**Product**
A 75 VA control transformer with leads. It turns 480 V into 24 V and has its own overload cut-off.

**Who needs it and why**
Makers of heating and cooling plant need 24 V for thermostats, relays and valves. Their installers want to fit it quickly and get it running again after a wiring mistake, without a spare part.

**Volume and cost**
- 50,000 a year
- Factory cost under 9 USD

**Electrical**
- 480 V, 50/60 Hz in; 75 VA continuous out, in still air at 40 °C
- 24 V within 5 % at full load, hot; never over 30 V unloaded, at rated supply
- Class 2 to UL 5085-3; insulation test at 2 kV
- Insulating parts that carry live parts: UL 94 V-0

**Overload**
- Holds full load at 40 °C and cuts off a lasting overload
- Stays off until reset by hand, from outside, with at most 10 N
- Shows that it has tripped by at least 2 mm of movement
- Holding the reset in must not defeat it; a 20 N push must not damage it
- The plant's branch fuse clears faults on the 480 V side

**Fitting**
- Sits in an earthed metal control box, on two No. 8 screws 88.9 mm apart; exposed metal must be earthed
- Room, leads aside: 115 mm along the screw line, 90 mm across it, 75 mm high
- Mass at most 1.4 kg
- Survives a 10 g shock in shipped equipment

**Connections**
- Four insulated push-on connections to tabs of 6.35 x 0.81 mm
- Wire reach: 250 mm on the 480 V side, 180 mm on the 24 V side
- Each lead bears a 44 N pull without loading a winding

**Service**
Reset only. A failed unit is replaced whole.

**Design reasoning**

## What 75 VA at 480 V asks for

The load draws 75 / 24 = 3.125 A. With losses the supply side carries about 0.19 A. The output must stay between 22.8 V hot at full load and 30 V with nothing connected, so the windings may not drop much. The mechanical cases are a 44 N pull on any lead, a 20 N push on the reset, and a 10 g shock. On 1.18 kg that shock is about 116 N.

## Core: stamped E and I, not a ring

A toroid would be lighter, but its 2,250 primary turns must be passed through the hole by a shuttle. The cost aim rules that out. A stamped EI core takes a coil wound on a separate bobbin. In scrapless proportions, the windows of two facing Es drop out as two Is.

I take the 76.2 mm size with a 25.4 mm middle leg, stacked 28.5 mm deep in 0.5 mm M400-50A sheet. At 50 Hz and 1.40 T, with about 95 % iron in the stack, each turn carries 0.213 V. That gives 2,250 turns for 480 V, and 130 turns give 27.7 V unloaded.

A 66 mm core of equal iron section has only about 70 % of the winding room. Its primary would run near 7 A/mm². Here the 0.224 mm wire carries 4.8 A/mm² and the 0.95 mm secondary 4.4 A/mm².

The secondary has about 0.47 ohm cold, and the primary seen from the 24 V side about 0.49 ohm. Hot, the two make 1.32 ohm. They drop 3.125 x 1.32 = 4.1 V, which leaves 23.6 V.

## Keeping 480 V away from 24 V

Winding the secondary over the primary would couple them better, but all separation would then rest on hand-laid insulation. I put the coils one above the other and let the moulded bobbin separate them. Its divider is two leaves with a 1 mm groove between. In the core windows a surface path runs some 6 mm into the groove and 6 mm out again, plus the leaf edges, which makes over 14 mm.

Polyester tape closes each coil, and folded aramid paper stands between the primary and the outer legs. The bobbin is PA6-GF30 V0, with at least 1 mm of wall round the middle leg.

## Leads that can be pulled

A lead soldered straight to 0.224 mm wire would break it. Each lead is instead hooked and soldered in a brass eyelet on a rib of the bobbin, and the wire from the winding, or for the blue lead from the breaker, arrives there with slack. The eyelet's head bears the pull.

The 24 V eyelets sit 38.5 mm behind the core's middle, so that about 13 mm of surface lies between them and the primary: 10.9 mm along the rib and 2.5 mm up. The price is a rib that overhangs the flange by 8.7 mm to the eyelet. At 44 N its root sees about 70 MPa.

The 480 V leads are 343 and 295 mm long and the 24 V leads 287 and 207 mm. Each ends in a tinned brass receptacle in a sleeve of PA6 V0. Plain PA6 would be cheaper, but round a live receptacle it misses the V-0 that the brief asks for.

## Where the cut-off goes

A fuse needs a spare, and a plain thermal switch restarts by itself. That leaves a manual-reset breaker. In the primary it would have to quench an arc at 480 V. In the secondary it breaks 24 V and still protects both windings from an overload, because both carry it.

On top of the core, a 12.2 mm deep breaker makes 64.7 + 12.2 = 76.9 mm before any cover, which is over the height limit. Beside the core it covers a mounting screw. Behind the coil it fits: the rear cover grows a pocket, the unit becomes 78.5 mm deep, and the button faces sideways.

## A breaker that latches off

A flat bimetal strip would part its contacts slowly and burn them. The blade is therefore 0.1 mm strip bowed across like a tape measure, at 9.5 mm radius. The bow holds it straight until its heat curvature reaches about half the bow's: 39e-6 x 125 K / 0.1 mm = 0.049 per mm, against 0.105. I expect a snap near 145 °C.

A spring then drives the button 3 mm out, and an insulating tab on its slider enters the contact gap. The cooled blade comes down on this 0.8 mm tab, so the contacts stay about 0.9 mm apart. The spring gives 0.46 N/mm x 6.8 mm = 3.1 N when set and 1.7 N when tripped.

When set, the tab leans on the moving contact's 15° flank. That slope cancels a friction of about 0.27. At 0.15 the tab would take some 0.35 N off the contact force, more than the 0.3 N left just before the snap, and the contacts would part early. The friction has to be measured, and the flank's angle or the spring matched to it. With the button held in, the blade still opens and closes by its own heat.

Case, lid and button are PBT-GF30 V0. Two ribs and a post stop the button over its height, so a hard push does not bend the slider.

## Foot, covers and earth

The 1.2 mm steel foot is welded under the core and carries an ear round each screw. Under a sideways 10 g shock the centre of mass, 33 mm up, pulls each screw with 116 x 33 / 16.75 / 2 = 114 N. Over 7.2 mm to the 23 mm wide ear root this makes about 150 MPa. In 0.8 mm sheet it would be 2.25 times as much, and the ear would yield. Core and foot form one conductor, earthed through the screws, whose seats must be masked from varnish; the model still varnishes the whole foot.

Two PA6 V0 covers close the coil's front and rear. They butt on the core and snap over barbs on the bobbin, without screws.

## Processes at 50,000 a year

- **Stamping:** laminations interlock in the die. The foot, terminals and receptacles come from strip, and the tightest bend radii are near one thickness.
- **Injection moulding:** bobbin, covers, breaker plastics and sleeves, with 0.5° draft. Three of the four cover catches are formed through windows in the back walls, which saves slides; the rear cover's lower catch needs one.
- **Pressing and sintering:** the silver-nickel contacts.
- **Winding:** both coils, directly on the bobbin.
- **Bought:** eyelets, wire and lead cable.

## Order of assembly

1. Weld the foot to the E stack.
2. Set the eyelets, wind and tape the coils, lay the paper pads, solder the leads and add the window liners.
3. Lower the coil on the middle leg, add the I stack, weld both side seams, varnish and bake at 105 °C.
4. Build the breaker, set its contact force and weld the lid.
5. Snap on the rear cover, solder the breaker outside its window and push it in.
6. Add front cover and label, crimp the receptacles with their sleeves, and test.

## Check against the brief

The model does not yet have the changes named below, among them the secondary's extra turns and the bare screw seats.

- **Output:** unloaded met by calculation, 27.7 V. Full load counts as missed: the windings' resistance alone leaves 23.6 V hot, only 0.8 V above the limit. Leakage between the separate coils, the breaker and the leads take some of that, and with inductive loads such as relays and valves the leakage could take all of it. Before release the secondary therefore needs a few more turns, for which the 30 V limit leaves room; how many has to be worked out from the leakage measured on a first sample, and they cost winding room and some heat.
- **Continuous duty at 40 °C:** to be tested. About 15 to 16 W of loss should warm the windings by 75 K, to 115 °C, within class B.
- **Overload:** to be tested. I expect a trip near 3.8 A in 40 °C air and near 6.4 A from cold. At the hot trip the coils may reach 155 °C, above their continuous class. A load just under the trip point would hold them there, so they need insulation of a higher class or a blade that snaps sooner. Friction at the tab shifts the snap point, and blades must be sorted by snap temperature.
- **Stays off; held reset:** to be tested. The tab blocks the contacts; held in, the breaker cycles and does not stay off.
- **Reset:** met by calculation. Pushed fully in, the spring gives 0.46 N/mm x 7.3 mm = 3.4 N, with friction about 5 N, against 10 N allowed; the button moves a visible 3 mm, against 2 mm asked.
- **20 N push:** to be tested. The button's shoulders see only about 1 MPa, but the push also passes through the rear cover, which is held by snaps.
- **Class 2 and 2 kV:** to be tested. A shorted output draws at most 27.7 / 0.96 = 29 A until the breaker opens; leakage lowers this.
- **V-0:** met by the grades of bobbin, covers, breaker and sleeves. Whether the sleeves' V-0 grade takes the crimp without cracking has to be tested.
- **Screws and earth:** screws met, with 5 mm holes 88.9 mm apart; earth not shown until the masking of the seats is specified.
- **Room:** met, 101.6 x 78.5 x 64.8 mm.
- **Mass:** met, 1.18 kg.
- **Shock:** to be tested, about 150 MPa in the ears. DC01 can be counted on for only about 140 MPa of yield, so the foot needs a steel with a higher guaranteed yield.
- **Connections and reach:** met, with four sleeved receptacles; the shortest leads are 295 and 207 mm.
- **44 N pull:** to be tested, above all on the warm rear ribs.
- **Cost:** not costed. The scrapless core, snap-on covers and bobbin-wound coils serve it.


design.py (build123d, millimetres) builds the pieces and their assembly, and ends with product, the parts list, where each made piece names the folder of its shop programs. Its other words: bodies: what moves as one, the first standing still; joins: how the copies of a body hold; joints: a tree, each at 0 in the pose drawn; after: joints that move first; holds_by: the pair that keeps a setting, or hand, or load; flexible: thin and springy; stops: copies that meet at the end of a range; springs: their two ends; order: each copy with the way it comes from, and how far; show: about six seconds of the product at work; stands: false if it is held, hung or bolted down; mounted: what a wall, door or bench holds; set: formed after fitting; flexes: a piece that bends as the hinge; part_of: the larger machine; in_place: wound, tied or threaded where it sits; yearly: how many are made in a year; spec: the ratings, loads, sizes and flows of such a product; tools: tool points with their payload; harnesses: wires and cables with their ends, holds and runs, cut to length. Part 1 of 2:

FILE: design.py
"""75 VA Class 2 control transformer, 480 V to 24 V, with leads and a push-to-reset breaker."""
from math import radians, sin, tan

from build123d import *


DRAFT = 0.5
SLOPE = tan(radians(DRAFT))
# Each PATH is a bent strip, flat and bend in turn; a bend is (angle, inner radius)

# Ratings; 0.213 V a turn gives 1.40 T at 50 Hz and 27.7 V unloaded. Hot at full load the windings' resistance alone leaves 23.6 V;
# leakage takes more, so the secondary still needs a few more turns, to be set from a first sample
# The breaker guards both windings against overload; the plant's branch fuse clears a fault in the primary
PRIMARY_VOLTS, SECONDARY_VOLTS, RATED_VA, HZ = 480, 24, 75, 50
PRIMARY_AMPS, SECONDARY_AMPS = 0.19, RATED_VA / SECONDARY_VOLTS
# Over the enamel 0.252 and 1.012 at most: 38 layers build 9.6, 9 layers 9.1
PRIMARY_TURNS, PRIMARY_WIRE, SECONDARY_TURNS, SECONDARY_WIRE = 2250, 0.224, 130, 0.95

# Core: scrapless EI 76.2
LEG, SHEET, STACK = 12.7, 0.5, 28.5
CORE_W, TONGUE, WINDOW_H, E_H = 6 * LEG, 2 * LEG, 3 * LEG, 4 * LEG
CORE_HOLE, CORE_R = 5.8, 0.5
GROOVE_W, GROOVE_DEEP = 6, 7
NOTCH_R, NOTCH_DEEP = 3.3, 1.5  # takes the weld between E and I

# Foot: two holes for No. 8 screws, 3.5 inch apart
FOOT_T, FOOT_L, FOOT_W, FOOT_R = 1.2, 74.5, 33.5, 1
MOUNT_PITCH, MOUNT_HOLE, EAR_R, EAR_ANGLE = 88.9, 5, 6.35, 30
EAR_APEX = MOUNT_PITCH / 2 + EAR_R / sin(radians(EAR_ANGLE))
EAR_ROOT = (EAR_APEX - FOOT_L / 2) * tan(radians(EAR_ANGLE))
FOOT_END = [(FOOT_L / 2, -FOOT_W / 2, FOOT_R), (FOOT_L / 2, -EAR_ROOT, FOOT_R), (EAR_APEX, 0, EAR_R),
            (FOOT_L / 2, EAR_ROOT, FOOT_R), (FOOT_L / 2, FOOT_W / 2, FOOT_R)]
FOOT_OUTLINE = FOOT_END + [(-x, -y, r) for x, y, r in FOOT_END]  # left ear
MOUNT_HOLES = [(-MOUNT_PITCH / 2, 0), (MOUNT_PITCH / 2, 0)]
COIL_Z, SEAM_Z = FOOT_T + LEG + WINDOW_H / 2, FOOT_T + E_H

# Bobbin and coils: primary below the divider, secondary above it
CORE_PLAY = 0.4
BOBBIN_W, BOBBIN_D, BOBBIN_H, FLANGE, FLANGE_R = 49.6, 59.6, WINDOW_H - CORE_PLAY, 1.5, 2
TUBE_W, TUBE_D, TUBE_R = 28.5, 31.5, 1
# The divider is two leaves; over them and the groove between, the creepage from coil to coil is 14 mm or more
DIVIDER, SPLIT, SPLIT_ROOT = 4.1, 1, 4.5
SECTION = (BOBBIN_H - 2 * FLANGE - DIVIDER) / 2
SECTION_Z = (SECTION + DIVIDER) / 2
BUILD, WRAP_T = 10.1, 0.2
COIL_FACE = TUBE_D / 2 + BUILD
WRAP_FACE = COIL_FACE + WRAP_T
TAB_X, TAB_W, TAB_T, TAB_H, TAB_R = 16.5, 8, 1.2, 5.7, 0.8
RECESS_X, RECESS_W, RECESS_DEEP, RECESS_ROWS = (-20, -9, -3, 3, 9, 20), 2.2, 0.5, ((18.5, 4.5), (24, 2.5))
LINER_T, LINER_L, LINER_X, LINER_PATH = 0.18, 46, 16.7, [8, (90, 0.2), 18.05, (90, 0.2), 5]
PAD_W, PAD_H = 26, 15
START_W, START_SLOT = 1, 1.4  # ways out for the starts of primary and secondary

# Lead anchors: each lead is hooked and soldered in an eyelet, whose head bears its pull on a rib of the bobbin.
# The rear ribs reach into the pocket, so that the 24 V eyelets keep 13 mm of creepage from the primary
LEAD_X, FRONT_LEAD_Y, REAR_LEAD_Y, REAR_RIB_END = 7, 27.9, 38.5, 44
RIB_FROM, RIB_W, RIB_WALL, KEEL_W, WELL_Z = STACK / 2 + CORE_PLAY, 6, 1.2, 3.4, -19.9
EYELET_D, EYELET_T, EYELET_GRIP, EYELET_HEAD, EYELET_ROLL, EYELET_HOLE = 2, 0.2, 1.35, 3.2, 2.7, 2.1
RIBS = [(-1, FRONT_LEAD_Y, BOBBIN_D / 2), (1, REAR_LEAD_Y, REAR_RIB_END)]

# Covers, from the middle of the mouth; z points away from the core
COVER_W, COVER_H, COVER_D, COVER_Z, COVER_R = 53.4, 43.5, 17.25, 31.75, 1
WALL, SIDE_WALL, RIM_SIDE, RIM_FRONT, INSIDE_R = 1.5, 1.2, 4, 5, 0.4
CATCH_X, CATCH_W, CATCH_BAR = (-21.5, 0, 21.5), 2.6, 1.5
CATCH_D = COVER_D - RIM_FRONT + CATCH_BAR
BARB_W, BARB_H, BARB_LAND, BARB_L, BARB_PLAY, SNAP_PLAY = 2, 0.7, 0.3, 1.5, 0.3, 0.1
KEEL_CATCH_D = 2.5  # at the tip of the tongue between the floor's slots, 13 mm or more from its root
KEEL_Z = COVER_Z - COVER_H / 2 + WALL + SNAP_PLAY - COIL_Z
LEDGE_W, LEDGE_T, LEDGE_FROM, LEDGE_LEAD, PINCH = 2.5, 1.2, 9.5, 0.4, 0.04
EXIT_W = 3.2
POCKET_H, POCKET_D = 33, 32.75  # holds the breaker

# Breaker, from the back of its bezel: x out through the button, z up from the case's floor
BREAKER_Y, BREAKER_Z, PLAY = 38, 27, 0.15
BEZEL_W, BEZEL_H, BEZEL_T = 20, 17, 1.5
GUARD = [(1.2, 19, 16), (2.8, 17.5, 14.5), (3.2, 9, 9)]  # the collar round the button: x, width, height
BUTTON_W, BUTTON_OUT, DISH, DISH_LAND = 9.6, 3.5, 0.7, 1
CASE_L, CASE_W, CASE_H, CASE_WALL, FLOOR = 39, 14, 11, 1, 1.2
ROOM_W, AXIS_Z = CASE_W - 2 * CASE_WALL, (CASE_H + FLOOR) / 2
ARM_L, ARM_T, ARM_GAP, ARM_H, ARM_ROOT, ARM_BARB, ARM_RAMP, ARM_WEDGE = 15, 1, 1.2, 7, 1.5, 0.6, 2.5, 0.3
ARM_Y = CASE_W / 2 + ARM_GAP + ARM_T
LIP_X, LIP_L, LIP_T, LIP_H, STOP_W = -19, 18, 1, 1.5, 4
TRAVEL, OVERTRAVEL, LIFT, ON_TAB = 3, 0.5, 8, 4.4
SHOULDER_W, SHOULDER_T = 11.6, 1.2
HEAD_BACK = -TRAVEL - SNAP_PLAY - SHOULDER_T
POST_L, POST_W, POST_H = 6.8, 5.7, 5.4
CORING_X, CORING_L, CORING_W = -1, 4.2, 6
SPRING_D, SPRING_WIRE, SPRING_COILS, SPRING_FREE, SPRING_L, SPRING_X, SPRING_SLOT = 3.6, 0.4, 15, 15.8, 9, -10.4, 4
SPRING_Z = FLOOR + SPRING_SLOT / 2  # below the latch, so that its thrust keeps the slider on the rails
CONTACT_D, CONTACT_H, CONTACT_FLANK, CONTACT_CROWN, CONTACT_X = 3.2, 2.3, 15, 0.08, -14
WELD_D, WELD_H = 1.2, 0.2  # projection on the contact's back
CONTACT_FACE = CONTACT_D / 2 - (CONTACT_H - WELD_H - CONTACT_CROWN) * tan(radians(CONTACT_FLANK))
TERMINAL_T, TERMINAL_W, LUG_W, LUG_Y, LUG_END, EYE_D, EYE_X, STAMP_R = 0.6, 4.2, 2.8, 4.4, -44, 1.4, -42.4, 0.3
PEG_D, PEG_HOLE, STAKE_D, STAKE_H = 1.4, 1.5, 2.3, 0.5
TERMINAL_TOP = FLOOR + TERMINAL_T
SLIDER_W, SLIDER_T, SLIDER_GAP, SLIDER_TAB, SLIDER_WINDOW = 9, 0.8, 0.15, 3.2, 6.2
SLIDER_Z = TERMINAL_TOP + CONTACT_H + SLIDER_GAP
RAIL_X, RAIL_Y, RAIL_L, RAIL_W, RAIL_GAP = -14.5, 3.9, 9, 1.2, 0.05
# The tab's upper edge bears on the moving contact's straight flank, whose slope about cancels the friction;
# the snapped blade tilts the flank by 8 degrees more, so that the tab wedges it up
LATCH_X = CONTACT_X - CONTACT_FACE - (SLIDER_GAP + SLIDER_T - CONTACT_CROWN) * tan(radians(CONTACT_FLANK))

# Snap blade, bowed across like a tape measure, hollow side down. The bow holds it straight against the heat: it presses with
# 0.85 N cold, 0.6 N at 110 C and still 0.3 N just before 145 C. There its heat curvature is half the bow's: it flips flat and
# curls up, and the tab flies in. With the button held it flips at 160 C and back at 135 C (cycling trip-free).
# Rated current warms it by 30 K and the coils warm its pocket by 40 K: in 40 C air it has 35 K to spare, and trips at 3.8 A.
BLADE_T, BLADE_ARM, BLADE_END, BLADE_R, BOW_R, BOW_ANGLE, BOW_EDGE = 0.1, 12.5, 2, 1, 9.5, 64, 0.2
BOW_PATH = [BOW_EDGE, (-BOW_ANGLE, BOW_R), BOW_EDGE]
BOW = Pos(0, 0, -BOW_R) * Rot(BOW_ANGLE / 2, 0, 0) * Pos(0, -BOW_EDGE, BOW_R)  # the edge at which the bow starts
BLADE = Pos(CONTACT_X - BLADE_ARM, 0, TERMINAL_TOP + 2 * CONTACT_H)
LIFTED = BLADE * Rot(0, -LIFT, 0) * Pos(BLADE_ARM, 0, BLADE_T)

# Terminals. The blade is welded on a rib of the seat, which leaves its bow whole.
# The seat is bent PRELOAD degrees further than drawn, 0.7 at the contact; the flexure from it is left out
SEAT_FOOT, SEAT_R, SEAT_L, PRELOAD, SEAT_RIB_L, SEAT_RIB_W, SEAT_RIB_H = 0.8, 0.6, 5, 2.6, 2.4, 0.8, 0.3
SEAT_JOG = 2 * SEAT_R + TERMINAL_T
SEAT_X = BLADE.position.X - SEAT_L / 2 - SEAT_JOG - SEAT_FOOT
SEAT_PATH = [SEAT_FOOT, (90, SEAT_R), 2 * CONTACT_H - SEAT_RIB_H - SEAT_JOG, (-90, SEAT_R), SEAT_L]
LUG_IN, LUG_OUT, STRIP_END, PLATE_FROM, PLATE_TURN, PLATE_END, PLATE_W = LUG_Y - LUG_W / 2, LUG_Y + LUG_W / 2, -28.5, -24, -19.5, -12, 4
BLADE_PEGS, CONTACT_PEGS = [(-36, 0), (-30.5, LUG_Y)], [(-21.7, -3.5), (-18, 0)]

# Receptacle for a 6.35 x 0.81 quick-connect tab (UL 310): 6.8 between the walls, 0.7 under the rolls, which press with 22 N each
BRASS_T, ROLL_L, BARREL_FROM, BARREL_TO = 0.4, 7.8, 9, 13.5
ROLL_PATH = [3.05, (90, 0.35), 1.25, (217, 1.1)]
LEAD_IN_Z, LEAD_IN_H, LEAD_IN_L = 1.2, 1.2, 1.6  # the rolls' front corners are cut back to guide the tab
BARREL_PATH = [0.75, (90, 0.35), 0.4, (90, 1.05)]  # bore 2.2 x 1.8 for 22 to 18 AWG; drawn before the crimp
DETENT_D, DETENT_H, DETENT_FLANK, DETENT_Y = 0.8, 0.08, 15, 2.9  # catches in the tab's hole
THROAT_W, THROAT_H, THROAT_R = 3, 2.6, (0.75, 1.45)
SLEEVE_W, SLEEVE_H, SLEEVE_WALL, SLEEVE_BEVEL, SLEEVE_Z = 10, 5.6, 0.85, 1.6, 1.7
SLEEVE_MOUTH, SLEEVE_END, SLEEVE_CONE, SLEEVE_TAPER, TAIL_D = -0.6, 20, 1.5, 25, 5
FLUTE_R, FLUTE_DEEP, FLUTE_Z = 0.7, 0.25, 0.2
FUNNEL_D, FUNNEL_NECK, FUNNEL_L = 3.2, 1.7, 1.5

# Label: 1 x 2 inch, over the top right edge
LABEL_T, LABEL_W, LABEL_R = 0.1, 25.4, 3
LABEL_PATH = [15, (-90, CORE_R), 35]

# Places
FRONT = Location(Plane.XZ.offset(STACK / 2)) * Pos(0, COVER_Z)
REAR = Rot(0, 0, 180) * FRONT
BREAKER = Location((COVER_W / 2 - SLOPE * (BREAKER_Y - STACK / 2 + CASE_H - AXIS_Z), BREAKER_Y - AXIS_Z, BREAKER_Z), (-90, 0, 0))
EYELETS = [Location((x, side * y, COIL_Z + WELL_Z + SLOPE * (end - y))) for side, y, end in RIBS for x in (LEAD_X, -LEAD_X)]
PLUGS = [Location((16, 5, 79), (-45, 48, 59)), Location((-2.5, 12.5, 94), (-6, -46, 21)),
         Location((6, 28.5, 92.5), (-40, 1, 29)), Location((15, 7, 92.5), (-33, 27, 41))]


def rounded_outline(corners):
    """A face through (x, y, radius) corners."""
    with BuildSketch() as face:
        Polygon(*[c[:2] for c in corners], align=None)
        for x, y, r in corners:
            fillet(face.vertices().sort_by_distance((x, y, 0))[0], r)
    return face.sketch


def bent_section(path, t):
    """The section of a strip that starts along +x with its underside at the origin."""
    with BuildSketch() as section:
        with BuildLine():
            last = Line((0, t / 2), (path[0], t / 2))
            for move in path[1:]:
                if isinstance(move, tuple):
                    last = JernArc(last @ 1, last % 1, move[1] + t / 2, move[0])
                else:
                    last = Line(last @ 1, last @ 1 + (last % 1) * move)
        trace(line_width=t)
    return section.sketch


def core_cuts(hole_y, seam_y):
    """Corner holes and weld notches of a lamination."""
    with BuildSketch() as cuts:
        with Locations((0, hole_y)), GridLocations(CORE_W - LEG, 0, 2, 1):
            Circle(CORE_HOLE / 2)
        with Locations((0, seam_y)), GridLocations(CORE_W + 2 * (NOTCH_R - NOTCH_DEEP), 0, 2, 1):
            Circle(NOTCH_R)
    return cuts.sketch


def make_e_stack():
    with BuildPart() as stack:
        with BuildSketch(Plane.XZ) as sheet:
            Rectangle(CORE_W, E_H, align=(Align.CENTER, Align.MIN))
            fillet(sheet.vertices().group_by(Axis.Y)[0], CORE_R)
            with Locations((0, E_H - WINDOW_H / 2)), GridLocations(TONGUE + LEG, 0, 2, 1):
                Rectangle(LEG, WINDOW_H, mode=Mode.SUBTRACT)
            add(core_cuts(LEG / 2, E_H), mode=Mode.SUBTRACT)
        extrude(amount=STACK / 2, both=True)
    return stack.part


def make_i_stack():
    with BuildPart() as stack:
        with BuildSketch(Plane.XZ) as sheet:
            Rectangle(CORE_W, LEG, align=(Align.CENTER, Align.MIN))
            fillet(sheet.vertices().group_by(Axis.Y)[-1], CORE_R)
            with Locations((0, LEG)):
                SlotOverall(2 * GROOVE_DEEP, GROOVE_W, rotation=90, mode=Mode.SUBTRACT)
            add(core_cuts(LEG / 2, 0), mode=Mode.SUBTRACT)
        extrude(amount=STACK / 2, both=True)
    return stack.part


def make_foot():
    with BuildPart() as foot:
        with BuildSketch():
            add(rounded_outline(FOOT_OUTLINE))
            with Locations(MOUNT_HOLES):
                Circle(MOUNT_HOLE / 2, mode=Mode.SUBTRACT)
        extrude(amount=FOOT_T)
    return foot.part


def bobbin_wells(beyond=0):
    """Sunk below the primary: a well for each eyelet, and the channel in which the start wire runs out under a tape."""
    edge = BOBBIN_D / 2
    ways = [(side, x, RIB_W - 2 * RIB_WALL, end, WRAP_FACE) for side, _, end in RIBS for x in (-LEAD_X, LEAD_X)]
    with BuildPart() as wells:
        for side, x, width, end, start in ways + [(-1, 0, START_W, edge, TUBE_D / 2)]:
            length = end + beyond - start
            with BuildSketch(Plane.XZ.offset(-side * (start + length))):
                with Locations((x, WELL_Z - SLOPE * beyond)):
                    Rectangle(width + 2 * SLOPE * length, BOBBIN_H / 4, align=(Align.CENTER, Align.MIN))
            extrude(amount=side * length, taper=DRAFT)
    return wells.part


def make_bobbin():
    top, edge = BOBBIN_H / 2, BOBBIN_D / 2
    with BuildPart() as bobbin:
        # a quarter: end flange and one leaf of the divider on the tube, bored for the EI 76.2 tongue
        with BuildSketch(Plane.XY.offset(-top)) as plan:
            Trapezoid(BOBBIN_W, edge, 90 - DRAFT, align=(Align.CENTER, Align.MIN))
            fillet(plan.vertices().group_by(Axis.Y)[-1], FLANGE_R)
        extrude(amount=top)
        for z, height in ((-SECTION_Z, SECTION), (0, SPLIT)):
            with BuildSketch(Plane.XZ.offset(-edge)):
                with Locations((0, z)):
                    Rectangle(CORE_W, height + 2 * SLOPE * edge)
            extrude(amount=edge, taper=DRAFT, mode=Mode.SUBTRACT)
        for grow, height in ((0, top), (SPLIT_ROOT, SPLIT)):
            with BuildSketch() as tube:
                Trapezoid(TUBE_W + 2 * grow, TUBE_D / 2 + grow, 90 - DRAFT, align=(Align.CENTER, Align.MIN))
                fillet(tube.vertices().group_by(Axis.Y)[-1], TUBE_R + grow)
            extrude(amount=-height)
        with BuildSketch(Plane.XY.offset(-top)):
            Rectangle(TONGUE + CORE_PLAY + BOBBIN_H * SLOPE, STACK + CORE_PLAY + BOBBIN_H * SLOPE)
        extrude(amount=top, taper=DRAFT, mode=Mode.SUBTRACT)
        mirror(about=Plane.XY)
        # tabs that guide the I stack
        with BuildSketch(Plane.XY.offset(top)):
            with Locations((0, (STACK + TAB_T) / 2 + CORE_PLAY)), GridLocations(2 * TAB_X, 0, 2, 1):
                Rectangle(TAB_W, TAB_T)
        extrude(amount=TAB_H, taper=DRAFT)
        fillet(bobbin.edges().group_by(Axis.Z)[-1].filter_by(Axis.Y), TAB_R)
        with BuildSketch(Plane.XY.offset(top)):
            for y, length in RECESS_ROWS:
                with Locations([(x, y) for x in RECESS_X]):
                    SlotOverall(length, RECESS_W, rotation=90)
        extrude(amount=-RECESS_DEEP, mode=Mode.SUBTRACT)
        # barbs for the cover, where it can give: in the middle of its rim, and on a keel over its tongue
        with BuildSketch(Plane.XZ.offset(-RIB_FROM)):
            with Locations((0, KEEL_Z)):
                Rectangle(KEEL_W, FLANGE / 2 - top - KEEL_Z, align=(Align.CENTER, Align.MIN))
        extrude(amount=RIB_FROM - edge, taper=DRAFT)
        for depth, z, way in ((CATCH_D, top, 1), (KEEL_CATCH_D, KEEL_Z, -1)):
            catch, foot, tip = STACK / 2 + depth + BARB_PLAY, z - way * SNAP_PLAY, z + way * BARB_H
            with BuildSketch(Plane.YZ):
                Polygon((catch, foot), (catch + BARB_L, foot), (catch + BARB_LAND, tip), (catch, tip), align=None)
            extrude(amount=BARB_W / 2, both=True)
        mirror(about=Plane.XZ)
        # ribs that carry the eyelets, cored from below
        for side, _, end in RIBS:
            with BuildSketch(Plane.XZ.offset(-side * RIB_FROM)):
                with Locations((0, KEEL_Z)), GridLocations(2 * LEAD_X, 0, 2, 1):
                    Rectangle(RIB_W, FLANGE - top - SLOPE * RIB_FROM - KEEL_Z, align=(Align.CENTER, Align.MIN))
            extrude(amount=side * (RIB_FROM - end), taper=DRAFT)
        with BuildSketch(Plane.XY.offset(-top)):
            with GridLocations(2 * LEAD_X, RIB_FROM + WRAP_FACE, 2, 2):
                Rectangle(RIB_W - 2 * RIB_WALL, WRAP_FACE - RIB_FROM - 2 * RIB_WALL)
        extrude(amount=KEEL_Z + top, mode=Mode.SUBTRACT)
        add(bobbin_wells(), mode=Mode.SUBTRACT)
        with Locations([Pos(0, 0, -COIL_Z) * place for place in EYELETS]):
            Hole(EYELET_HOLE / 2, FLANGE)
        # the secondary's start lies in a slot of the top flange
        with BuildSketch(Plane.XY.offset(top)):
            with Locations(((RECESS_X[3] + RECESS_X[4]) / 2, edge)):
                SlotOverall(BOBBIN_D - TUBE_D, START_SLOT, rotation=90)
        extrude(amount=-FLANGE, mode=Mode.SUBTRACT)
    return bobbin.part


def band(inner, outer):
    """What fills a section of the bobbin between two heights above the tube."""
    with BuildPart() as ring:
        with BuildSketch():
            for grow, mode in ((outer, Mode.ADD), (inner, Mode.SUBTRACT)):
                RectangleRounded(TUBE_W + 2 * grow, TUBE_D + 2 * grow, TUBE_R + grow, mode=mode)
        extrude(amount=SECTION / 2, both=True)
    return ring.part


def make_coil():
    return band(0, BUILD)


def make_wrap():
    return band(BUILD, BUILD + WRAP_T)


def make_pad():
    """Paper between the primary and the wires that pass it."""
    with BuildPart() as pad:
        Box(PAD_W, PAD_H, LINER_T, align=(Align.CENTER, Align.CENTER, Align.MIN))
    return pad.part


def make_eyelet():
    """As set: its end is rolled over under the rib."""
    with BuildPart() as eyelet:
        for d, z, height in ((EYELET_HEAD, EYELET_T, EYELET_T), (EYELET_D, 0, EYELET_GRIP), (EYELET_ROLL, -EYELET_GRIP, EYELET_T)):
            with Locations((0, 0, z)):
                Cylinder(d / 2, height, align=(Align.CENTER, Align.CENTER, Align.MAX))
        Hole(EYELET_D / 2 - EYELET_T)
    return eyelet.part


def make_liner():
    """Paper channel round the primary in a window: its foot lies under the flange, its top in the divider's groove."""
    with BuildPart() as liner:
        with BuildSketch(Plane.XZ):
            with Locations((LINER_X, -LINER_T)):
                add(bent_section(LINER_PATH, LINER_T))
        extrude(amount=LINER_L / 2, both=True)
    return liner.part


def cover_body(pocket, hollow=False):
    """The outside of a cover, or the room in it."""
    wall, side_wall = WALL * hollow, SIDE_WALL * hollow
    with BuildPart() as body:
        for height, depth in [(COVER_H, COVER_D)] + [(POCKET_H, POCKET_D)] * pocket:
            with BuildSketch():
                with Locations((0, wall - COVER_H / 2)):
                    Rectangle(COVER_W - 2 * side_wall, height - 2 * wall, align=(Align.CENTER, Align.MIN))
            extrude(amount=depth - wall, taper=DRAFT)
        back = body.edges().group_by(Axis.Z)[-1]
        if hollow:
            if pocket:  # the root of the rim, which bends over the barb
                back.append(body.edges().filter_by(Axis.X).sort_by(Axis.Y)[-2])
            fillet(back, INSIDE_R)
        else:
            fillet(back.filter_by(Axis.Y), COVER_R)
    return body.part


def catch_windows(pocket):
    """Windows through the back wall; the bobbin's barbs catch in the middle ones."""
    windows = [(x, 1, CATCH_D) for x in CATCH_X] + [(x, -1, CATCH_D if x else KEEL_CATCH_D) for x in CATCH_X if not pocket]
    with BuildPart() as cut:
        for x, side, depth in windows:
            with BuildSketch(Plane.XY.offset(POCKET_D)):
                with Locations((x, side * COVER_H / 2)):
                    Rectangle(CATCH_W + 2 * SLOPE * (POCKET_D - depth), 2 * (WALL + BARB_LAND))
            extrude(amount=depth - POCKET_D, taper=DRAFT)
    return cut.part


def tongue_window(length=4 * WALL):
    """The rear cover's lower catch, which leaves the pocket's floor whole."""
    with BuildPart() as window:
        with Locations((0, -COVER_H / 2, KEEL_CATCH_D)):
            Box(CATCH_W, length, CATCH_W, align=(Align.CENTER, Align.CENTER, Align.MIN))
    return window.part


def cover_guides(back):
    """Ledges under the bottom flange, which keep a cover from lifting off its barbs. Steps under the rims pinch the top flange:
    they keep the cover clear of the liners, and quiet."""
    wall, flange = (COVER_W - SIDE_WALL) / 2, COIL_Z - COVER_Z - BOBBIN_H / 2
    with BuildPart() as guides:
        with BuildSketch(Plane.XY.offset(back)):
            with Locations((wall, flange - SNAP_PLAY + SLOPE * (back - LEDGE_FROM))):
                Rectangle(LEDGE_W + SIDE_WALL / 2, LEDGE_T + SLOPE * back, align=Align.MAX)
        extrude(amount=LEDGE_FROM - back, taper=DRAFT)
        chamfer(guides.edges().group_by(Axis.Z)[0].sort_by(Axis.Y)[-1], LEDGE_LEAD)
        step = BOBBIN_W / 2 - SLOPE * (STACK / 2 + COVER_D - WALL) - PINCH
        with BuildSketch(Plane.XY.offset(COVER_D - WALL)):
            with Locations((step, flange + BOBBIN_H - LEDGE_T)):
                Rectangle(wall - step, LEDGE_T + WALL / 2, align=Align.MIN)
        extrude(amount=WALL - COVER_D, taper=DRAFT)
        mirror(about=Plane.YZ)
    return guides.part


def breaker_window(length=4 * WALL):
    """It locates the case, and is notched for the snap arms."""
    with BuildPart() as window:
        with Locations((-COVER_W / 2, BREAKER_Z - COVER_Z, BREAKER_Y - STACK / 2)):
            Box(length, CASE_W + 2 * PLAY, CASE_H + FLOOR + 2 * PLAY)
            with Locations((0, 0, CASE_H - ARM_H / 2 - AXIS_Z)):
                Box(length, 2 * (ARM_Y + SNAP_PLAY), ARM_H + 4 * PLAY)
    return window.part


def make_cover(pocket):
    with BuildPart() as cover:
        add(cover_body(pocket))
        add(cover_body(pocket, hollow=True), mode=Mode.SUBTRACT)
        add(cover_guides((POCKET_D if pocket else COVER_D) - WALL))
        # the top is open between the rims
        with BuildSketch():
            with Locations((0, COVER_H / 2)):
                Rectangle(COVER_W - 2 * RIM_SIDE, 4 * WALL)
        extrude(amount=COVER_D - RIM_FRONT, taper=DRAFT, mode=Mode.SUBTRACT)
        # slots in the floor, which slide over the two leads
        with BuildSketch():
            with Locations((0, -COVER_H / 2)), GridLocations(2 * LEAD_X, 0, 2, 1):
                Rectangle(EXIT_W, 4 * WALL)
        extrude(amount=(REAR_LEAD_Y if pocket else FRONT_LEAD_Y) + (EXIT_W - STACK) / 2, taper=DRAFT, mode=Mode.SUBTRACT)
        add(catch_windows(pocket), mode=Mode.SUBTRACT)
        if pocket:
            add([breaker_window(), tongue_window()], mode=Mode.SUBTRACT)
    return cover.part


def make_front_cover():
    return make_cover(pocket=False)


def make_rear_cover():
    return make_cover(pocket=True)


def breaker_shell(body, bezel):
    """Body and bezel, drafted from the seam between case and lid to the given heights."""
    with BuildPart() as shell:
        for x0, width, height in ((-CASE_L, CASE_W, body), (0, BEZEL_W, bezel)):
            with BuildSketch(Plane.XY.offset(CASE_H)):
                with Locations((x0, 0)):
                    Rectangle(BEZEL_T - x0, width, align=(Align.MIN, Align.CENTER))
            extrude(amount=height - CASE_H, taper=DRAFT)
    return shell.part


def guard(keep):
    """The case's or the lid's share of the collar round the button."""
    with BuildPart() as collar:
        for x, width, height in GUARD:
            with BuildSketch(Plane.YZ.offset(x)):
                with Locations((0, AXIS_Z)):
                    Ellipse(width / 2, height / 2)
        loft(ruled=True)
        split(bisect_by=Plane.XY.offset(CASE_H), keep=keep)
    return collar.part


def make_case(staked=True):
    inner, barb, tip = ARM_Y - ARM_T, ARM_WEDGE / 4 - SIDE_WALL, -SIDE_WALL / 2
    with BuildPart() as case:
        add([breaker_shell(0, AXIS_Z - BEZEL_H / 2), guard(Keep.BOTTOM)])
        # snap arms, whose barbs wedge behind the cover's wall and draw the bezel tight
        with BuildSketch(Plane.XY.offset(CASE_H)):
            Polygon((-ARM_L, ROOM_W / 2), (ARM_ROOT - ARM_L, ROOM_W / 2), (ARM_ROOT - ARM_L, inner), (tip, inner), (tip, ARM_Y), (barb, ARM_Y),
                    (barb - ARM_WEDGE, ARM_Y + ARM_BARB), (barb - ARM_WEDGE - BARB_LAND, ARM_Y + ARM_BARB), (barb - ARM_RAMP, ARM_Y),
                    (-ARM_L, ARM_Y), align=None)
            mirror(about=Plane.XZ)
        extrude(amount=-ARM_H, taper=DRAFT)
        # room, open at the back, and the button's way through the bezel
        with BuildSketch(Plane.XY.offset(CASE_H)):
            Rectangle(-LUG_END, ROOM_W, align=(Align.MAX, Align.CENTER))
            Rectangle(2 * BUTTON_OUT, BUTTON_W + 2 * (PLAY + SNAP_PLAY))
        extrude(amount=FLOOR - CASE_H, taper=DRAFT, mode=Mode.SUBTRACT)
        # post: the spring's seat and the button's inner stop
        with BuildSketch(Plane.XY.offset(FLOOR)):
            with Locations((HEAD_BACK - OVERTRAVEL, 0)):
                Rectangle(POST_L, POST_W, align=(Align.MAX, Align.CENTER))
        extrude(amount=POST_H - FLOOR, taper=DRAFT)
        with BuildSketch(Plane.XY.offset(POST_H)):
            with Locations((SPRING_X, 0)):
                Rectangle(POST_L, SPRING_SLOT, align=(Align.MIN, Align.CENTER))
        extrude(amount=FLOOR - POST_H, taper=DRAFT, mode=Mode.SUBTRACT)
        # ribs behind the button's shoulders stop it over its whole height, so that a push can't tip it and bend the slider
        with BuildSketch(Plane.XY.offset(FLOOR)):
            with Locations((HEAD_BACK - OVERTRAVEL, 0)):
                for width, mode in ((CASE_W - CASE_WALL, Mode.ADD), (BUTTON_W, Mode.SUBTRACT)):
                    Rectangle(CASE_WALL, width, align=(Align.MAX, Align.CENTER), mode=mode)
        extrude(amount=CASE_H - FLOOR, taper=DRAFT)
        # rails, which set the height of the slider's tab
        with BuildSketch(Plane.XY.offset(FLOOR)):
            with Locations((RAIL_X, 0)), GridLocations(0, 2 * RAIL_Y, 1, 2):
                Rectangle(RAIL_L, RAIL_W)
        extrude(amount=SLIDER_Z - RAIL_GAP - FLOOR, taper=DRAFT)
        # pegs, heat staked over the terminals
        for x, y in BLADE_PEGS + CONTACT_PEGS:
            with BuildSketch(Plane.XY.offset(FLOOR)):
                with Locations((x, y)):
                    Circle(PEG_D / 2)
            extrude(amount=TERMINAL_T + (0 if staked else STAKE_H * (STAKE_D / PEG_D) ** 2))
            if staked:
                with Locations((x, y, TERMINAL_TOP + STAKE_H / 2)):
                    Cylinder(STAKE_D / 2, STAKE_H)
    return case.part


def make_lid():
    with BuildPart() as lid:
        add([breaker_shell(CASE_H + FLOOR, AXIS_Z + BEZEL_H / 2), guard(Keep.TOP)])
        # back wall, which stops short of the terminals
        with BuildSketch(Plane.XY.offset(CASE_H)):
            with Locations((-CASE_L, 0)):
                Rectangle(FLOOR, ROOM_W - SNAP_PLAY, align=(Align.MIN, Align.CENTER))
        extrude(amount=TERMINAL_TOP + 2 * PLAY - CASE_H, taper=DRAFT)
        # stop for the snapped blade
        with BuildSketch(Plane.XY.offset(CASE_H)):
            with Locations((LIFTED.position.X, 0)):
                Rectangle(LIP_T, STOP_W, align=(Align.MAX, Align.CENTER))
        extrude(amount=LIFTED.position.Z - CASE_H, taper=DRAFT)
        # lips that locate the lid; the shear bead of 0.3 on them, which melts in the weld, is left out
        with Locations((LIP_X, 0, CASE_H - LIP_H / 2)), GridLocations(0, ROOM_W - SNAP_PLAY - LIP_T, 1, 2):
            Box(LIP_L, LIP_T, LIP_H)
    return lid.part


def spring_slot():
    with BuildPart() as slot:
        with BuildSketch(Plane.XY.offset(FLOOR)):
            with Locations((SPRING_X, 0)):
                Rectangle(SPRING_L, SPRING_SLOT, align=(Align.MIN, Align.CENTER))
        extrude(amount=SPRING_SLOT, taper=DRAFT)
    return slot.part


def make_button():
    with BuildPart() as button:
        with BuildSketch(Plane.XY.offset(SLIDER_Z)) as head:
            with Locations((HEAD_BACK, 0)):
                Rectangle(BUTTON_OUT - HEAD_BACK, BUTTON_W, align=(Align.MIN, Align.CENTER))
                Rectangle(SHOULDER_T, SHOULDER_W, align=(Align.MIN, Align.CENTER))
            dish_r = ((BUTTON_W / 2 - DISH_LAND) ** 2 + DISH ** 2) / (2 * DISH)
            with Locations((BUTTON_OUT - DISH + dish_r, 0)):
                Circle(dish_r, mode=Mode.SUBTRACT)
        extrude(amount=CASE_H - PLAY - SLIDER_Z, taper=DRAFT)
        extrude(head.sketch, amount=FLOOR + PLAY - SLIDER_Z, taper=DRAFT)
        # slider: the contacts meet through its window, and its tab parts them
        with BuildSketch(Plane.XY.offset(SLIDER_Z)):
            with Locations((LATCH_X - SLIDER_TAB, 0)):
                Rectangle(SLIDER_TAB - LATCH_X, SLIDER_W, align=(Align.MIN, Align.CENTER))
            with Locations((LATCH_X, 0)):
                Rectangle(-LATCH_X, SLIDER_WINDOW, align=(Align.MIN, Align.CENTER), mode=Mode.SUBTRACT)
        extrude(amount=SLIDER_T)
        add(spring_slot(), mode=Mode.SUBTRACT)
        with BuildSketch(Plane.XY.offset(CASE_H)):
            with Locations((CORING_X, 0)):
                Rectangle(CORING_L, CORING_W)
        extrude(amount=AXIS_Z - CASE_H, taper=DRAFT, mode=Mode.SUBTRACT)
    return button.part


def make_spring():
    with BuildPart() as spring:
        with BuildSketch():
            Circle(SPRING_D / 2)
            Circle(SPRING_D / 2 - SPRING_WIRE, mode=Mode.SUBTRACT)
        extrude(amount=SPRING_L)
    return spring.part


def terminal_flat(side, plate, pegs):
    """Outline and holes of a terminal: a solder lug along one side of the case, and the corners of its plate."""
    corners = [(LUG_END, side * LUG_OUT), (LUG_END, side * LUG_IN), *plate][::side]
    return [(x, y, STAMP_R) for x, y in corners], [(EYE_X, side * LUG_Y, EYE_D)] + [(x, y, PEG_HOLE) for x, y in pegs]


def blade_terminal_flat(finger):
    half, tip = TERMINAL_W / 2, SEAT_X + finger
    return terminal_flat(1, [(-CASE_L, LUG_IN), (-CASE_L, -half), (tip, -half), (tip, half), (SEAT_X, half), (SEAT_X, LUG_IN),
                             (STRIP_END, LUG_IN), (STRIP_END, LUG_OUT)], BLADE_PEGS)


def contact_terminal_flat():
    half = PLATE_W / 2
    return terminal_flat(-1, [(PLATE_FROM, -LUG_IN), (PLATE_FROM, half), (PLATE_END, half), (PLATE_END, -half),
                              (PLATE_TURN, -half), (PLATE_TURN, -LUG_OUT)], CONTACT_PEGS)


def terminal_plate(outline, holes):
    with BuildPart() as plate:
        with BuildSketch():
            add(rounded_outline(outline))
            for x, y, d in holes:
                with Locations((x, y)):
                    Circle(d / 2, mode=Mode.SUBTRACT)
        extrude(amount=TERMINAL_T)
    return plate.part


def make_blade_terminal():
    with BuildPart() as terminal:
        add(terminal_plate(*blade_terminal_flat(SEAT_FOOT)))
        # the blade's raised seat
        with BuildSketch(Plane.XZ):
            with Locations((SEAT_X, 0)):
                add(bent_section(SEAT_PATH, TERMINAL_T))
        extrude(amount=TERMINAL_W / 2, both=True)
        for below, mode in ((0, Mode.ADD), (TERMINAL_T, Mode.SUBTRACT)):
            with BuildSketch(Plane(BLADE).offset(-FLOOR - SEAT_RIB_H - below)):
                SlotOverall(SEAT_RIB_L + 2 * SEAT_RIB_H, SEAT_RIB_W + 2 * SEAT_RIB_H)
            extrude(amount=SEAT_RIB_H, taper=45, mode=mode)
    return terminal.part


def make_contact_terminal():
    return terminal_plate(*contact_terminal_flat())


def make_blade():
    """The side that expands more lies underneath."""
    with BuildPart() as blade:
        with BuildSketch(BOW * Location(Plane.YZ.offset(-BLADE_END))) as bow:
            add(bent_section(BOW_PATH, BLADE_T))
        extrude(amount=BLADE_ARM + 2 * BLADE_END, dir=(1, 0, 0))
        with BuildSketch():
            with Locations((BLADE_ARM / 2, 0)):
                RectangleRounded(BLADE_ARM + 2 * BLADE_END, bow.sketch.bounding_box().size.Y + BLADE_T / 2, BLADE_R)
        extrude(amount=BOW_R, both=True, mode=Mode.INTERSECT)
    return blade.part


def make_contact():
    rim = (CONTACT_FACE, CONTACT_H - CONTACT_CROWN)
    with BuildPart() as contact:
        with BuildSketch(Plane.XZ):
            with BuildLine():
                Polyline((0, CONTACT_H), (0, 0), (WELD_D / 2, 0), (CONTACT_D / 2, WELD_H), rim)
                TangentArc((0, CONTACT_H), rim, tangent=(1, 0))
            make_face()
        revolve(axis=Axis.Z)
    return contact.part


def make_receptacle():
    with BuildPart() as receptacle:
        for path, y0, y1 in ((ROLL_PATH, 0, ROLL_L), (BARREL_PATH[:1], ROLL_L, BARREL_FROM), (BARREL_PATH, BARREL_FROM, BARREL_TO)):
            with BuildSketch(Plane.XZ.offset(-y0)):
                add(bent_section(path, BRASS_T))
            extrude(amount=y1 - y0, dir=(0, 1, 0))
        mirror(about=Plane.YZ)
        with BuildSketch(Plane.YZ):
            Polygon((0, 2 * BRASS_T), (LEAD_IN_L, 2 * BRASS_T), (LEAD_IN_L, LEAD_IN_Z), (0, LEAD_IN_Z + LEAD_IN_H), align=None)
        extrude(amount=ROLL_PATH[0], both=True, mode=Mode.SUBTRACT)
        for z, mode in ((BRASS_T, Mode.ADD), (0, Mode.SUBTRACT)):
            with Locations((0, DETENT_Y, z + DETENT_H / 2)):
                Cone(DETENT_D / 2 + DETENT_H / tan(radians(DETENT_FLANK)), DETENT_D / 2, DETENT_H, mode=mode)
    return receptacle.part


def sleeve_section(inset):
    with BuildSketch() as section:
        with Locations((0, SLEEVE_Z)):
            Rectangle(SLEEVE_W - 2 * inset, SLEEVE_H - 2 * inset)
        chamfer(section.vertices().group_by(Axis.Y)[-1], SLEEVE_BEVEL - 2 * inset * tan(radians(22.5)))
    return section.sketch


def make_sleeve():
    shoulder = Plane.XZ.offset(-ROLL_L)
    with BuildPart() as sleeve:
        for length, taper in ((ROLL_L - SLEEVE_MOUTH, DRAFT), (-SLEEVE_CONE, SLEEVE_TAPER)):
            with BuildSketch(shoulder):
                add(sleeve_section(0))
            extrude(amount=length, taper=taper)
        with BuildSketch(shoulder):
            with Locations((0, THROAT_H / 2)):
                Circle(TAIL_D / 2)
        extrude(amount=ROLL_L - SLEEVE_END, taper=DRAFT)
        # a flute along each side
        with BuildSketch(Plane.XZ.offset(-SLEEVE_MOUTH)):
            with Locations((0, FLUTE_Z)), GridLocations(SLEEVE_W + 2 * (FLUTE_R - FLUTE_DEEP), 0, 2, 1):
                Circle(FLUTE_R)
        extrude(amount=SLEEVE_MOUTH - ROLL_L, taper=DRAFT, mode=Mode.SUBTRACT)
        # room for the rolls, throat round the barrel, funnel that leads the strands into it
        with BuildSketch(Plane.XZ.offset(-SLEEVE_MOUTH)):
            add(sleeve_section(SLEEVE_WALL))
        extrude(amount=SLEEVE_MOUTH - ROLL_L, taper=DRAFT, mode=Mode.SUBTRACT)
        with BuildSketch(Plane.XZ) as throat:
            Rectangle(THROAT_W, THROAT_H, align=(Align.CENTER, Align.MIN))
            for side, radius in zip((0, -1), THROAT_R):
                fillet(throat.vertices().group_by(Axis.Y)[side], radius)
        extrude(amount=-BARREL_TO, mode=Mode.SUBTRACT)
        with BuildSketch(Plane.XY.offset(THROAT_H / 2)):
            Polygon((0, BARREL_TO), (FUNNEL_NECK / 2, BARREL_TO), (FUNNEL_D / 2 - SLOPE * (SLEEVE_END - BARREL_TO), BARREL_TO + FUNNEL_L),
                    (FUNNEL_D / 2, SLEEVE_END), (0, SLEEVE_END), align=None)
        revolve(axis=Axis((0, 0, THROAT_H / 2), (0, 1, 0)), mode=Mode.SUBTRACT)
    return sleeve.part


def make_label():
    with BuildPart() as label:
        with BuildSketch(Plane.XZ):
            add(bent_section(LABEL_PATH, LABEL_T))
        extrude(amount=LABEL_W / 2, both=True)
        fillet(label.edges().filter_by(Axis.Z).group_by(Axis.X)[0] + label.edges().filter_by(Axis.X).group_by(Axis.Z)[0], LABEL_R)
    return label.part


def point(place, *xyz):
    return list((place * Pos(*xyz)).position)


def way(place, *xyz):
    return list((place * Pos(*xyz)).position - place.position)

if __name__ == "__main__":
    coil, wrap, liner, pad = make_coil(), make_wrap(), make_liner(), make_pad()
    eyelet, contact, receptacle, sleeve = make_eyelet(), make_contact(), make_receptacle(), make_sleeve()
    assembly = Compound(children=[
        Location((0, 0, 0)) * make_foot(),  # Foot-1
        Location((0, 0, FOOT_T)) * make_e_stack(),  # E stack-1
        Location((0, 0, SEAM_Z)) * make_i_stack(),  # I stack-1
        Location((0, 0, COIL_Z)) * make_bobbin(),  # Bobbin-1
        Location((0, 0, COIL_Z - SECTION_Z)) * coil,  # Primary-1
        Location((0, 0, COIL_Z + SECTION_Z)) * coil,  # Secondary-1
        Location((0, 0, COIL_Z - SECTION_Z)) * wrap,  # Wrap-1
        Location((0, 0, COIL_Z + SECTION_Z)) * wrap,  # Wrap-2
        *[Location((0, side * WRAP_FACE, COIL_Z - SECTION_Z), (-side * 90, 0, 0)) * pad for side in (-1, 1)],  # Pad
        *[place * eyelet for place in EYELETS],  # Eyelet
        *[Location((0, 0, COIL_Z - BOBBIN_H / 2), (0, 0, turn)) * liner for turn in (0, 180)],  # Liner
        FRONT * make_front_cover(),  # Front cover-1
        REAR * make_rear_cover(),  # Rear cover-1
        BREAKER * make_case(),  # Breaker case-1
        BREAKER * make_lid(),  # Breaker lid-1
        BREAKER * make_button(),  # Button-1
        BREAKER * Location((SPRING_X, 0, SPRING_Z), (0, 90, 0)) * make_spring(),  # Spring-1
        BREAKER * Pos(0, 0, FLOOR) * make_blade_terminal(),  # Blade terminal-1
        BREAKER * Pos(0, 0, FLOOR) * make_contact_terminal(),  # Contact terminal-1
        BREAKER * BLADE * make_blade(),  # Bimetal blade-1
        BREAKER * Pos(CONTACT_X, 0, TERMINAL_TOP) * contact,  # Contact-1
        BREAKER * BLADE * Location((BLADE_ARM, 0, 0), (180, 0, 0)) * contact,  # Contact-2
        *[place * receptacle for place in PLUGS],  # Receptacle
        *[place * sleeve for place in PLUGS],  # Sleeve
        Location((CORE_W / 2 - CORE_R - LABEL_PATH[0], 0, SEAM_Z + LEG)) * make_label(),  # Label-1
    ])

# The leads as they are coiled for packing, from the covers' floors to the receptacles
BLACK = [(4.5, -28, 5.2), (-1.5, -29, 4), (-8.5, -32, 7.5), (-15, -35.5, 16.5), (-26, -33.5, 26.5), (-35, -27, 36.5), (-39.5, -16.5, 46),
         (-40.5, 1, 55), (-41, 21, 63), (-37, 36.5, 70), (-30.5, 46.5, 73), (-21, 52, 74), (-12.5, 52, 75), (-6.5, 46.5, 73.5), (-3, 34.5, 71.5),
         (-4, 21.5, 71.5), (-10, 12, 71.5), (-19, 6.5, 71.5), (-29.5, 7.5, 71.5), (-38.5, 13.5, 71), (-43, 24.5, 70.5), (-42.5, 36.5, 70.5),
         (-37.5, 46.5, 72), (-30, 51, 75), (-21.5, 50, 77), (-9.5, 40.5, 77.5), (1, 28.5, 81.5)]
BLACK_RED = [(-9.5, -28.5, 5.2), (-15.5, -30, 4), (-22.5, -32.5, 8), (-28, -33.5, 19), (-36.5, -29, 31.5), (-42.5, -20, 42.5), (-43.5, -5, 54),
             (-40.5, 13.5, 63.5), (-37.5, 31, 71), (-31, 41.5, 77.5), (-20, 51, 80.5), (-12, 53, 80), (-5.5, 50, 78), (-3, 40, 75.5),
             (-3.5, 25, 76.5), (-8.5, 16.5, 77), (-18, 12, 76.5), (-28.5, 12.5, 75.5), (-34.5, 18, 74.5), (-35, 27.5, 73.5), (-30, 38.5, 74),
             (-23, 44.5, 77), (-16.5, 44.5, 82), (-11, 38, 85.5)]
YELLOW = [(8.5, 36.5, 4.5), (13.5, 30.5, 2.3), (21.5, 24.5, 5), (29, 25, 9.5), (33, 30.5, 16.5), (35.5, 35.5, 29), (31.5, 37.5, 40), (21.5, 36.5, 49.5),
          (6, 36, 55), (-6, 33, 59), (-13, 29, 66.5), (-15.5, 29, 74.5), (-15, 34, 80.5), (-11, 39.5, 81.5), (-4.5, 41.5, 79), (2.5, 38, 78),
          (5.5, 29, 77), (3, 20.5, 76), (-8, 12, 75), (-21, 9, 74), (-31.5, 11.5, 72.5), (-36, 18, 71.5), (-35.5, 27, 70.5), (-26, 39.5, 70.5),
          (-16, 46.5, 73.5), (-8.5, 47.5, 78)]
BLUE = [(-5, 38.5, 5), (1, 38.5, 2), (10, 37, 1.5), (19, 37, 2.5), (27, 40, 5.5), (33.5, 44.5, 13.5), (36, 45, 25.5), (35.5, 41, 41.5), (30.5, 35.5, 52),
        (21, 31, 58), (2, 28.5, 61.5), (-12, 25, 65), (-20, 24.5, 71.5), (-24, 28.5, 78), (-23, 35, 82), (-16.5, 38, 86), (-9.5, 35.5, 89.5),
        (-1.5, 29, 89)]
# Slack in the pocket, so that the lugs can be soldered outside the window before the breaker is pushed in
FEED_SLACK = [(-10, 28, 40), (-13, 34, 39), (-14, 41, 38.5), (-19, 43.5, 36), (-23, 40, 33), (-22.5, 35, 31.5)]
LINK_SLACK = [(-22.5, 35, 23), (-23, 40.5, 25), (-19.5, 43.5, 24), (-18.5, 43, 18.5), (-13, 41, 18), (-8.5, 39, 17.5)]
RETURN = [(6, 28, 42), (6, 30.8, 34.5), (6, 30.8, 30), (6.5, 28.8, 24), (6.5, 30, 20), (7, 34, 18.4), (7, 37.3, 17.1)]
# Where the windings' own ends leave the coils
PRIMARY_START, PRIMARY_FINISH = [0, -WRAP_FACE - 1, 15], [14, -WRAP_FACE - 1, 24]
SECONDARY_START, SECONDARY_FINISH = [6, WRAP_FACE + 1, 49], [-10, WRAP_FACE + 1, 49]
DOWN, UP = [0, 0, -1], [0, 0, 1]


def smooth(points, step=5):
    curve = Spline(points)
    count = round(curve.length / step)
    return [list(curve @ (k / count)) for k in range(count + 1)]


def soldered(copy, at, out=DOWN):
    return {"on": copy, "by": "solder", "at": at, "out": out}


def lug(side):
    return point(BREAKER, EYE_X, side * LUG_Y, TERMINAL_TOP)


def eyelet_head(n):
    return soldered(f"Eyelet-{n}", point(EYELETS[n - 1], 0, 0, EYELET_T), UP)


def link(name, net, amps, wire, first, last, length, route=(), dressed=False):
    return {"name": name, "after": "Pad-2", "ends": {"first": first, "last": last},
            "runs": [{"via": ["first", length, *route, "last"], "dressed": dressed}], "wires": [[net, "first.1", "last.1", wire, amps]]}


def lead(n, colour, net, amps, length, route):
    """A lead from eyelet n to receptacle n, which is crimped on it; its insulation is rated 125 C."""
    place, receptacle = PLUGS[n - 1], f"Receptacle-{n}"
    return {"name": f"Lead {colour}", "after": "Pad-2",
            "ends": {"joint": soldered(f"Eyelet-{n}", point(EYELETS[n - 1], 0, 0, -EYELET_GRIP - EYELET_T)),
                     "plug": {"on": receptacle, "drawn": receptacle, "by": "spade 6.3",
                              "at": point(place, 0, BARREL_TO + FUNNEL_L, THROAT_H / 2), "out": way(place, 0, 1, 0)}},
            "runs": [{"via": ["joint", length, *smooth(route), "plug"], "dressed": True}],
            "wires": [[net, "joint.1", "plug.1", f"AWG18 600 V {colour}", amps]]}


FINE, HEAVY = "AWG30 PTFE white", "AWG19 600 V PTFE white"
CREAM, BREAKER_BLACK, VARNISH = "#ddd8c2 plastic", "#141416 plastic", "#2b2b2d varnish"
product = {
    "name": "75 VA control transformer with leads",
    "yearly": 50000,
    "pieces": {
        "Foot": {"folder": "foot", "material": "steel DC01", "finish": VARNISH},
        "E stack": {"folder": "e_stack", "material": "electrical steel M400-50A", "finish": VARNISH},
        "I stack": {"folder": "i_stack", "material": "electrical steel M400-50A", "finish": VARNISH},
        "Bobbin": {"folder": "bobbin", "material": "PA6-GF30 V0", "finish": CREAM},
        "Primary": {"folder": "primary", "material": "copper winding", "finish": "copper"},
        "Secondary": {"folder": "secondary", "material": "copper winding", "finish": "copper"},
        "Pad": {"folder": "pad", "material": "aramid paper", "finish": "#e8e0c8 plastic", "flexible": True},
        "Eyelet": {"bought": "solder eyelet 2 x 0.2 x 2.5, tinned brass", "material": "brass", "finish": "tin", "grams": 0.02},
        "Wrap": {"folder": "wrap", "material": "insulation winding", "finish": "#e6dc8c plastic"},
        "Liner": {"folder": "liner", "material": "aramid paper", "finish": "#e8e0c8 plastic", "flexible": True},
        "Front cover": {"folder": "front_cover", "material": "PA6 V0", "finish": CREAM},
        "Rear cover": {"folder": "rear_cover", "material": "PA6 V0", "finish": CREAM},
        "Breaker case": {"folder": "breaker_case", "material": "PBT-GF30 V0", "finish": BREAKER_BLACK, "set": True},
        "Breaker lid": {"folder": "breaker_lid", "material": "PBT-GF30 V0", "finish": BREAKER_BLACK},
        "Button": {"folder": "button", "material": "PBT-GF30 V0", "finish": BREAKER_BLACK},
        "Spring": {"folder": "spring", "material": "stainless steel 304", "finish": "stainless steel"},
        "Blade terminal": {"folder": "blade_terminal", "material": "brass C260", "finish": "brass"},
        "Contact terminal": {"folder": "contact_terminal", "material": "brass C260", "finish": "brass"},
        "Bimetal blade": {"folder": "blade", "material": "bimetal strip steel", "finish": "stainless steel", "flexible": True},
        "Contact": {"folder": "contact", "material": "silver contact AgNi", "finish": "silver"},
        "Receptacle": {"folder": "receptacle", "material": "brass C260", "finish": "tin"},
        "Sleeve": {"folder": "sleeve", "material": "PA6 V0", "finish": "#f0817c plastic"},  # red
        "Label": {"folder": "label", "material": "polyester film", "finish": "white plastic", "flexible": True},
    },
    "bodies": {"frame": ["Foot-1"], "blade": ["Bimetal blade-1", "Contact-2"], "button": ["Button-1"]},
    "joins": [
        ["Foot-1", "E stack-1", "weld"], ["I stack-1", "E stack-1", "weld"],  # TIG; the I only in the two outer notches, the middle leg butts
        ["Primary-1", "Bobbin-1", "glue"], ["Secondary-1", "Bobbin-1", "glue"],
        ["Pad-1", "Wrap-1", "glue"], ["Pad-2", "Wrap-1", "glue"], *[[f"Eyelet-{n}", "Bobbin-1", "stake"] for n in range(1, 5)],
        ["Wrap-1", "Primary-1", "glue"], ["Wrap-2", "Secondary-1", "glue"], ["Liner-1", "Bobbin-1", "glue"], ["Liner-2", "Bobbin-1", "glue"],
        ["Front cover-1", "Bobbin-1", "snap"], ["Rear cover-1", "Bobbin-1", "snap"], ["Breaker case-1", "Rear cover-1", "snap"],
        ["Breaker case-1", "Blade terminal-1", "stake"], ["Breaker case-1", "Contact terminal-1", "stake"],
        ["Contact-1", "Contact terminal-1", "weld"], ["Contact-2", "Bimetal blade-1", "weld"],  # projection welded
        ["Bimetal blade-1", "Blade terminal-1", "weld"],  # projection welded
        ["Breaker lid-1", "Breaker case-1", "weld"],  # ultrasonic
        *[[f"Sleeve-{n}", f"Receptacle-{n}", "crimp"] for n in range(1, 5)],
        ["Label-1", "I stack-1", "glue"], ["Label-1", "E stack-1", "glue"],
    ],
    "joints": [
        # the cold blade holds the tab back with its contact; when heat snaps it over, the spring drives the tab in
        {"name": "blade", "type": "hinge", "on": "frame", "moves": "blade", "at": point(BREAKER * BLADE, 0, 0, 0), "axis": UP,
         "range": [0, LIFT], "flexes": "Bimetal blade-1", "holds_by": "load"},  # it curls along its length
        {"name": "trip", "type": "slide", "on": "frame", "moves": "button", "at": point(BREAKER, 0, 0, AXIS_Z), "axis": [1, 0, 0],
         "range": [-OVERTRAVEL, TRAVEL], "after": {"blade": LIFT}, "holds_by": ["Button-1", "Contact-2"]},
    ],
    "stops": [*[{"joint": "trip", "at": end, "between": ["Button-1", "Breaker case-1"]} for end in (-OVERTRAVEL, TRAVEL)],
              {"joint": "blade", "at": 0, "between": ["Contact-2", "Contact-1"]},
              {"joint": "blade", "at": LIFT, "between": ["Bimetal blade-1", "Breaker lid-1"]}],
    "springs": [{"copy": "Spring-1", "from": ["frame", point(BREAKER, SPRING_X, 0, SPRING_Z)], "to": ["button", point(BREAKER, SPRING_X + SPRING_L, 0, SPRING_Z)]}],
    "harnesses": [
        lead(1, "black", "L1", PRIMARY_AMPS, 343, BLACK),
        lead(2, "black-red", "L2", PRIMARY_AMPS, 295, BLACK_RED),
        lead(3, "yellow", "COM", SECONDARY_AMPS, 287, YELLOW),
        lead(4, "blue", "24V", SECONDARY_AMPS, 207, BLUE),
        link("Primary finish", "L1", PRIMARY_AMPS, FINE, soldered("Primary-1", PRIMARY_FINISH), eyelet_head(1), 14),
        link("Primary start", "L2", PRIMARY_AMPS, FINE, soldered("Primary-1", PRIMARY_START, UP), eyelet_head(2), 13),
        link("Secondary start", "COM", SECONDARY_AMPS, HEAVY, soldered("Secondary-1", SECONDARY_START), eyelet_head(3), 40, smooth(RETURN, 2), dressed=True),
        link("Secondary finish", "SEC", SECONDARY_AMPS, HEAVY, soldered("Secondary-1", SECONDARY_FINISH),
             soldered("Contact terminal-1", lug(-1), [-1, 0, 0]), 55, FEED_SLACK),
        link("Link", "24V", SECONDARY_AMPS, "AWG20 600 V PTFE white", soldered("Blade terminal-1", lug(1), [-1, 0, 0]), eyelet_head(4), 39, LINK_SLACK),
    ],
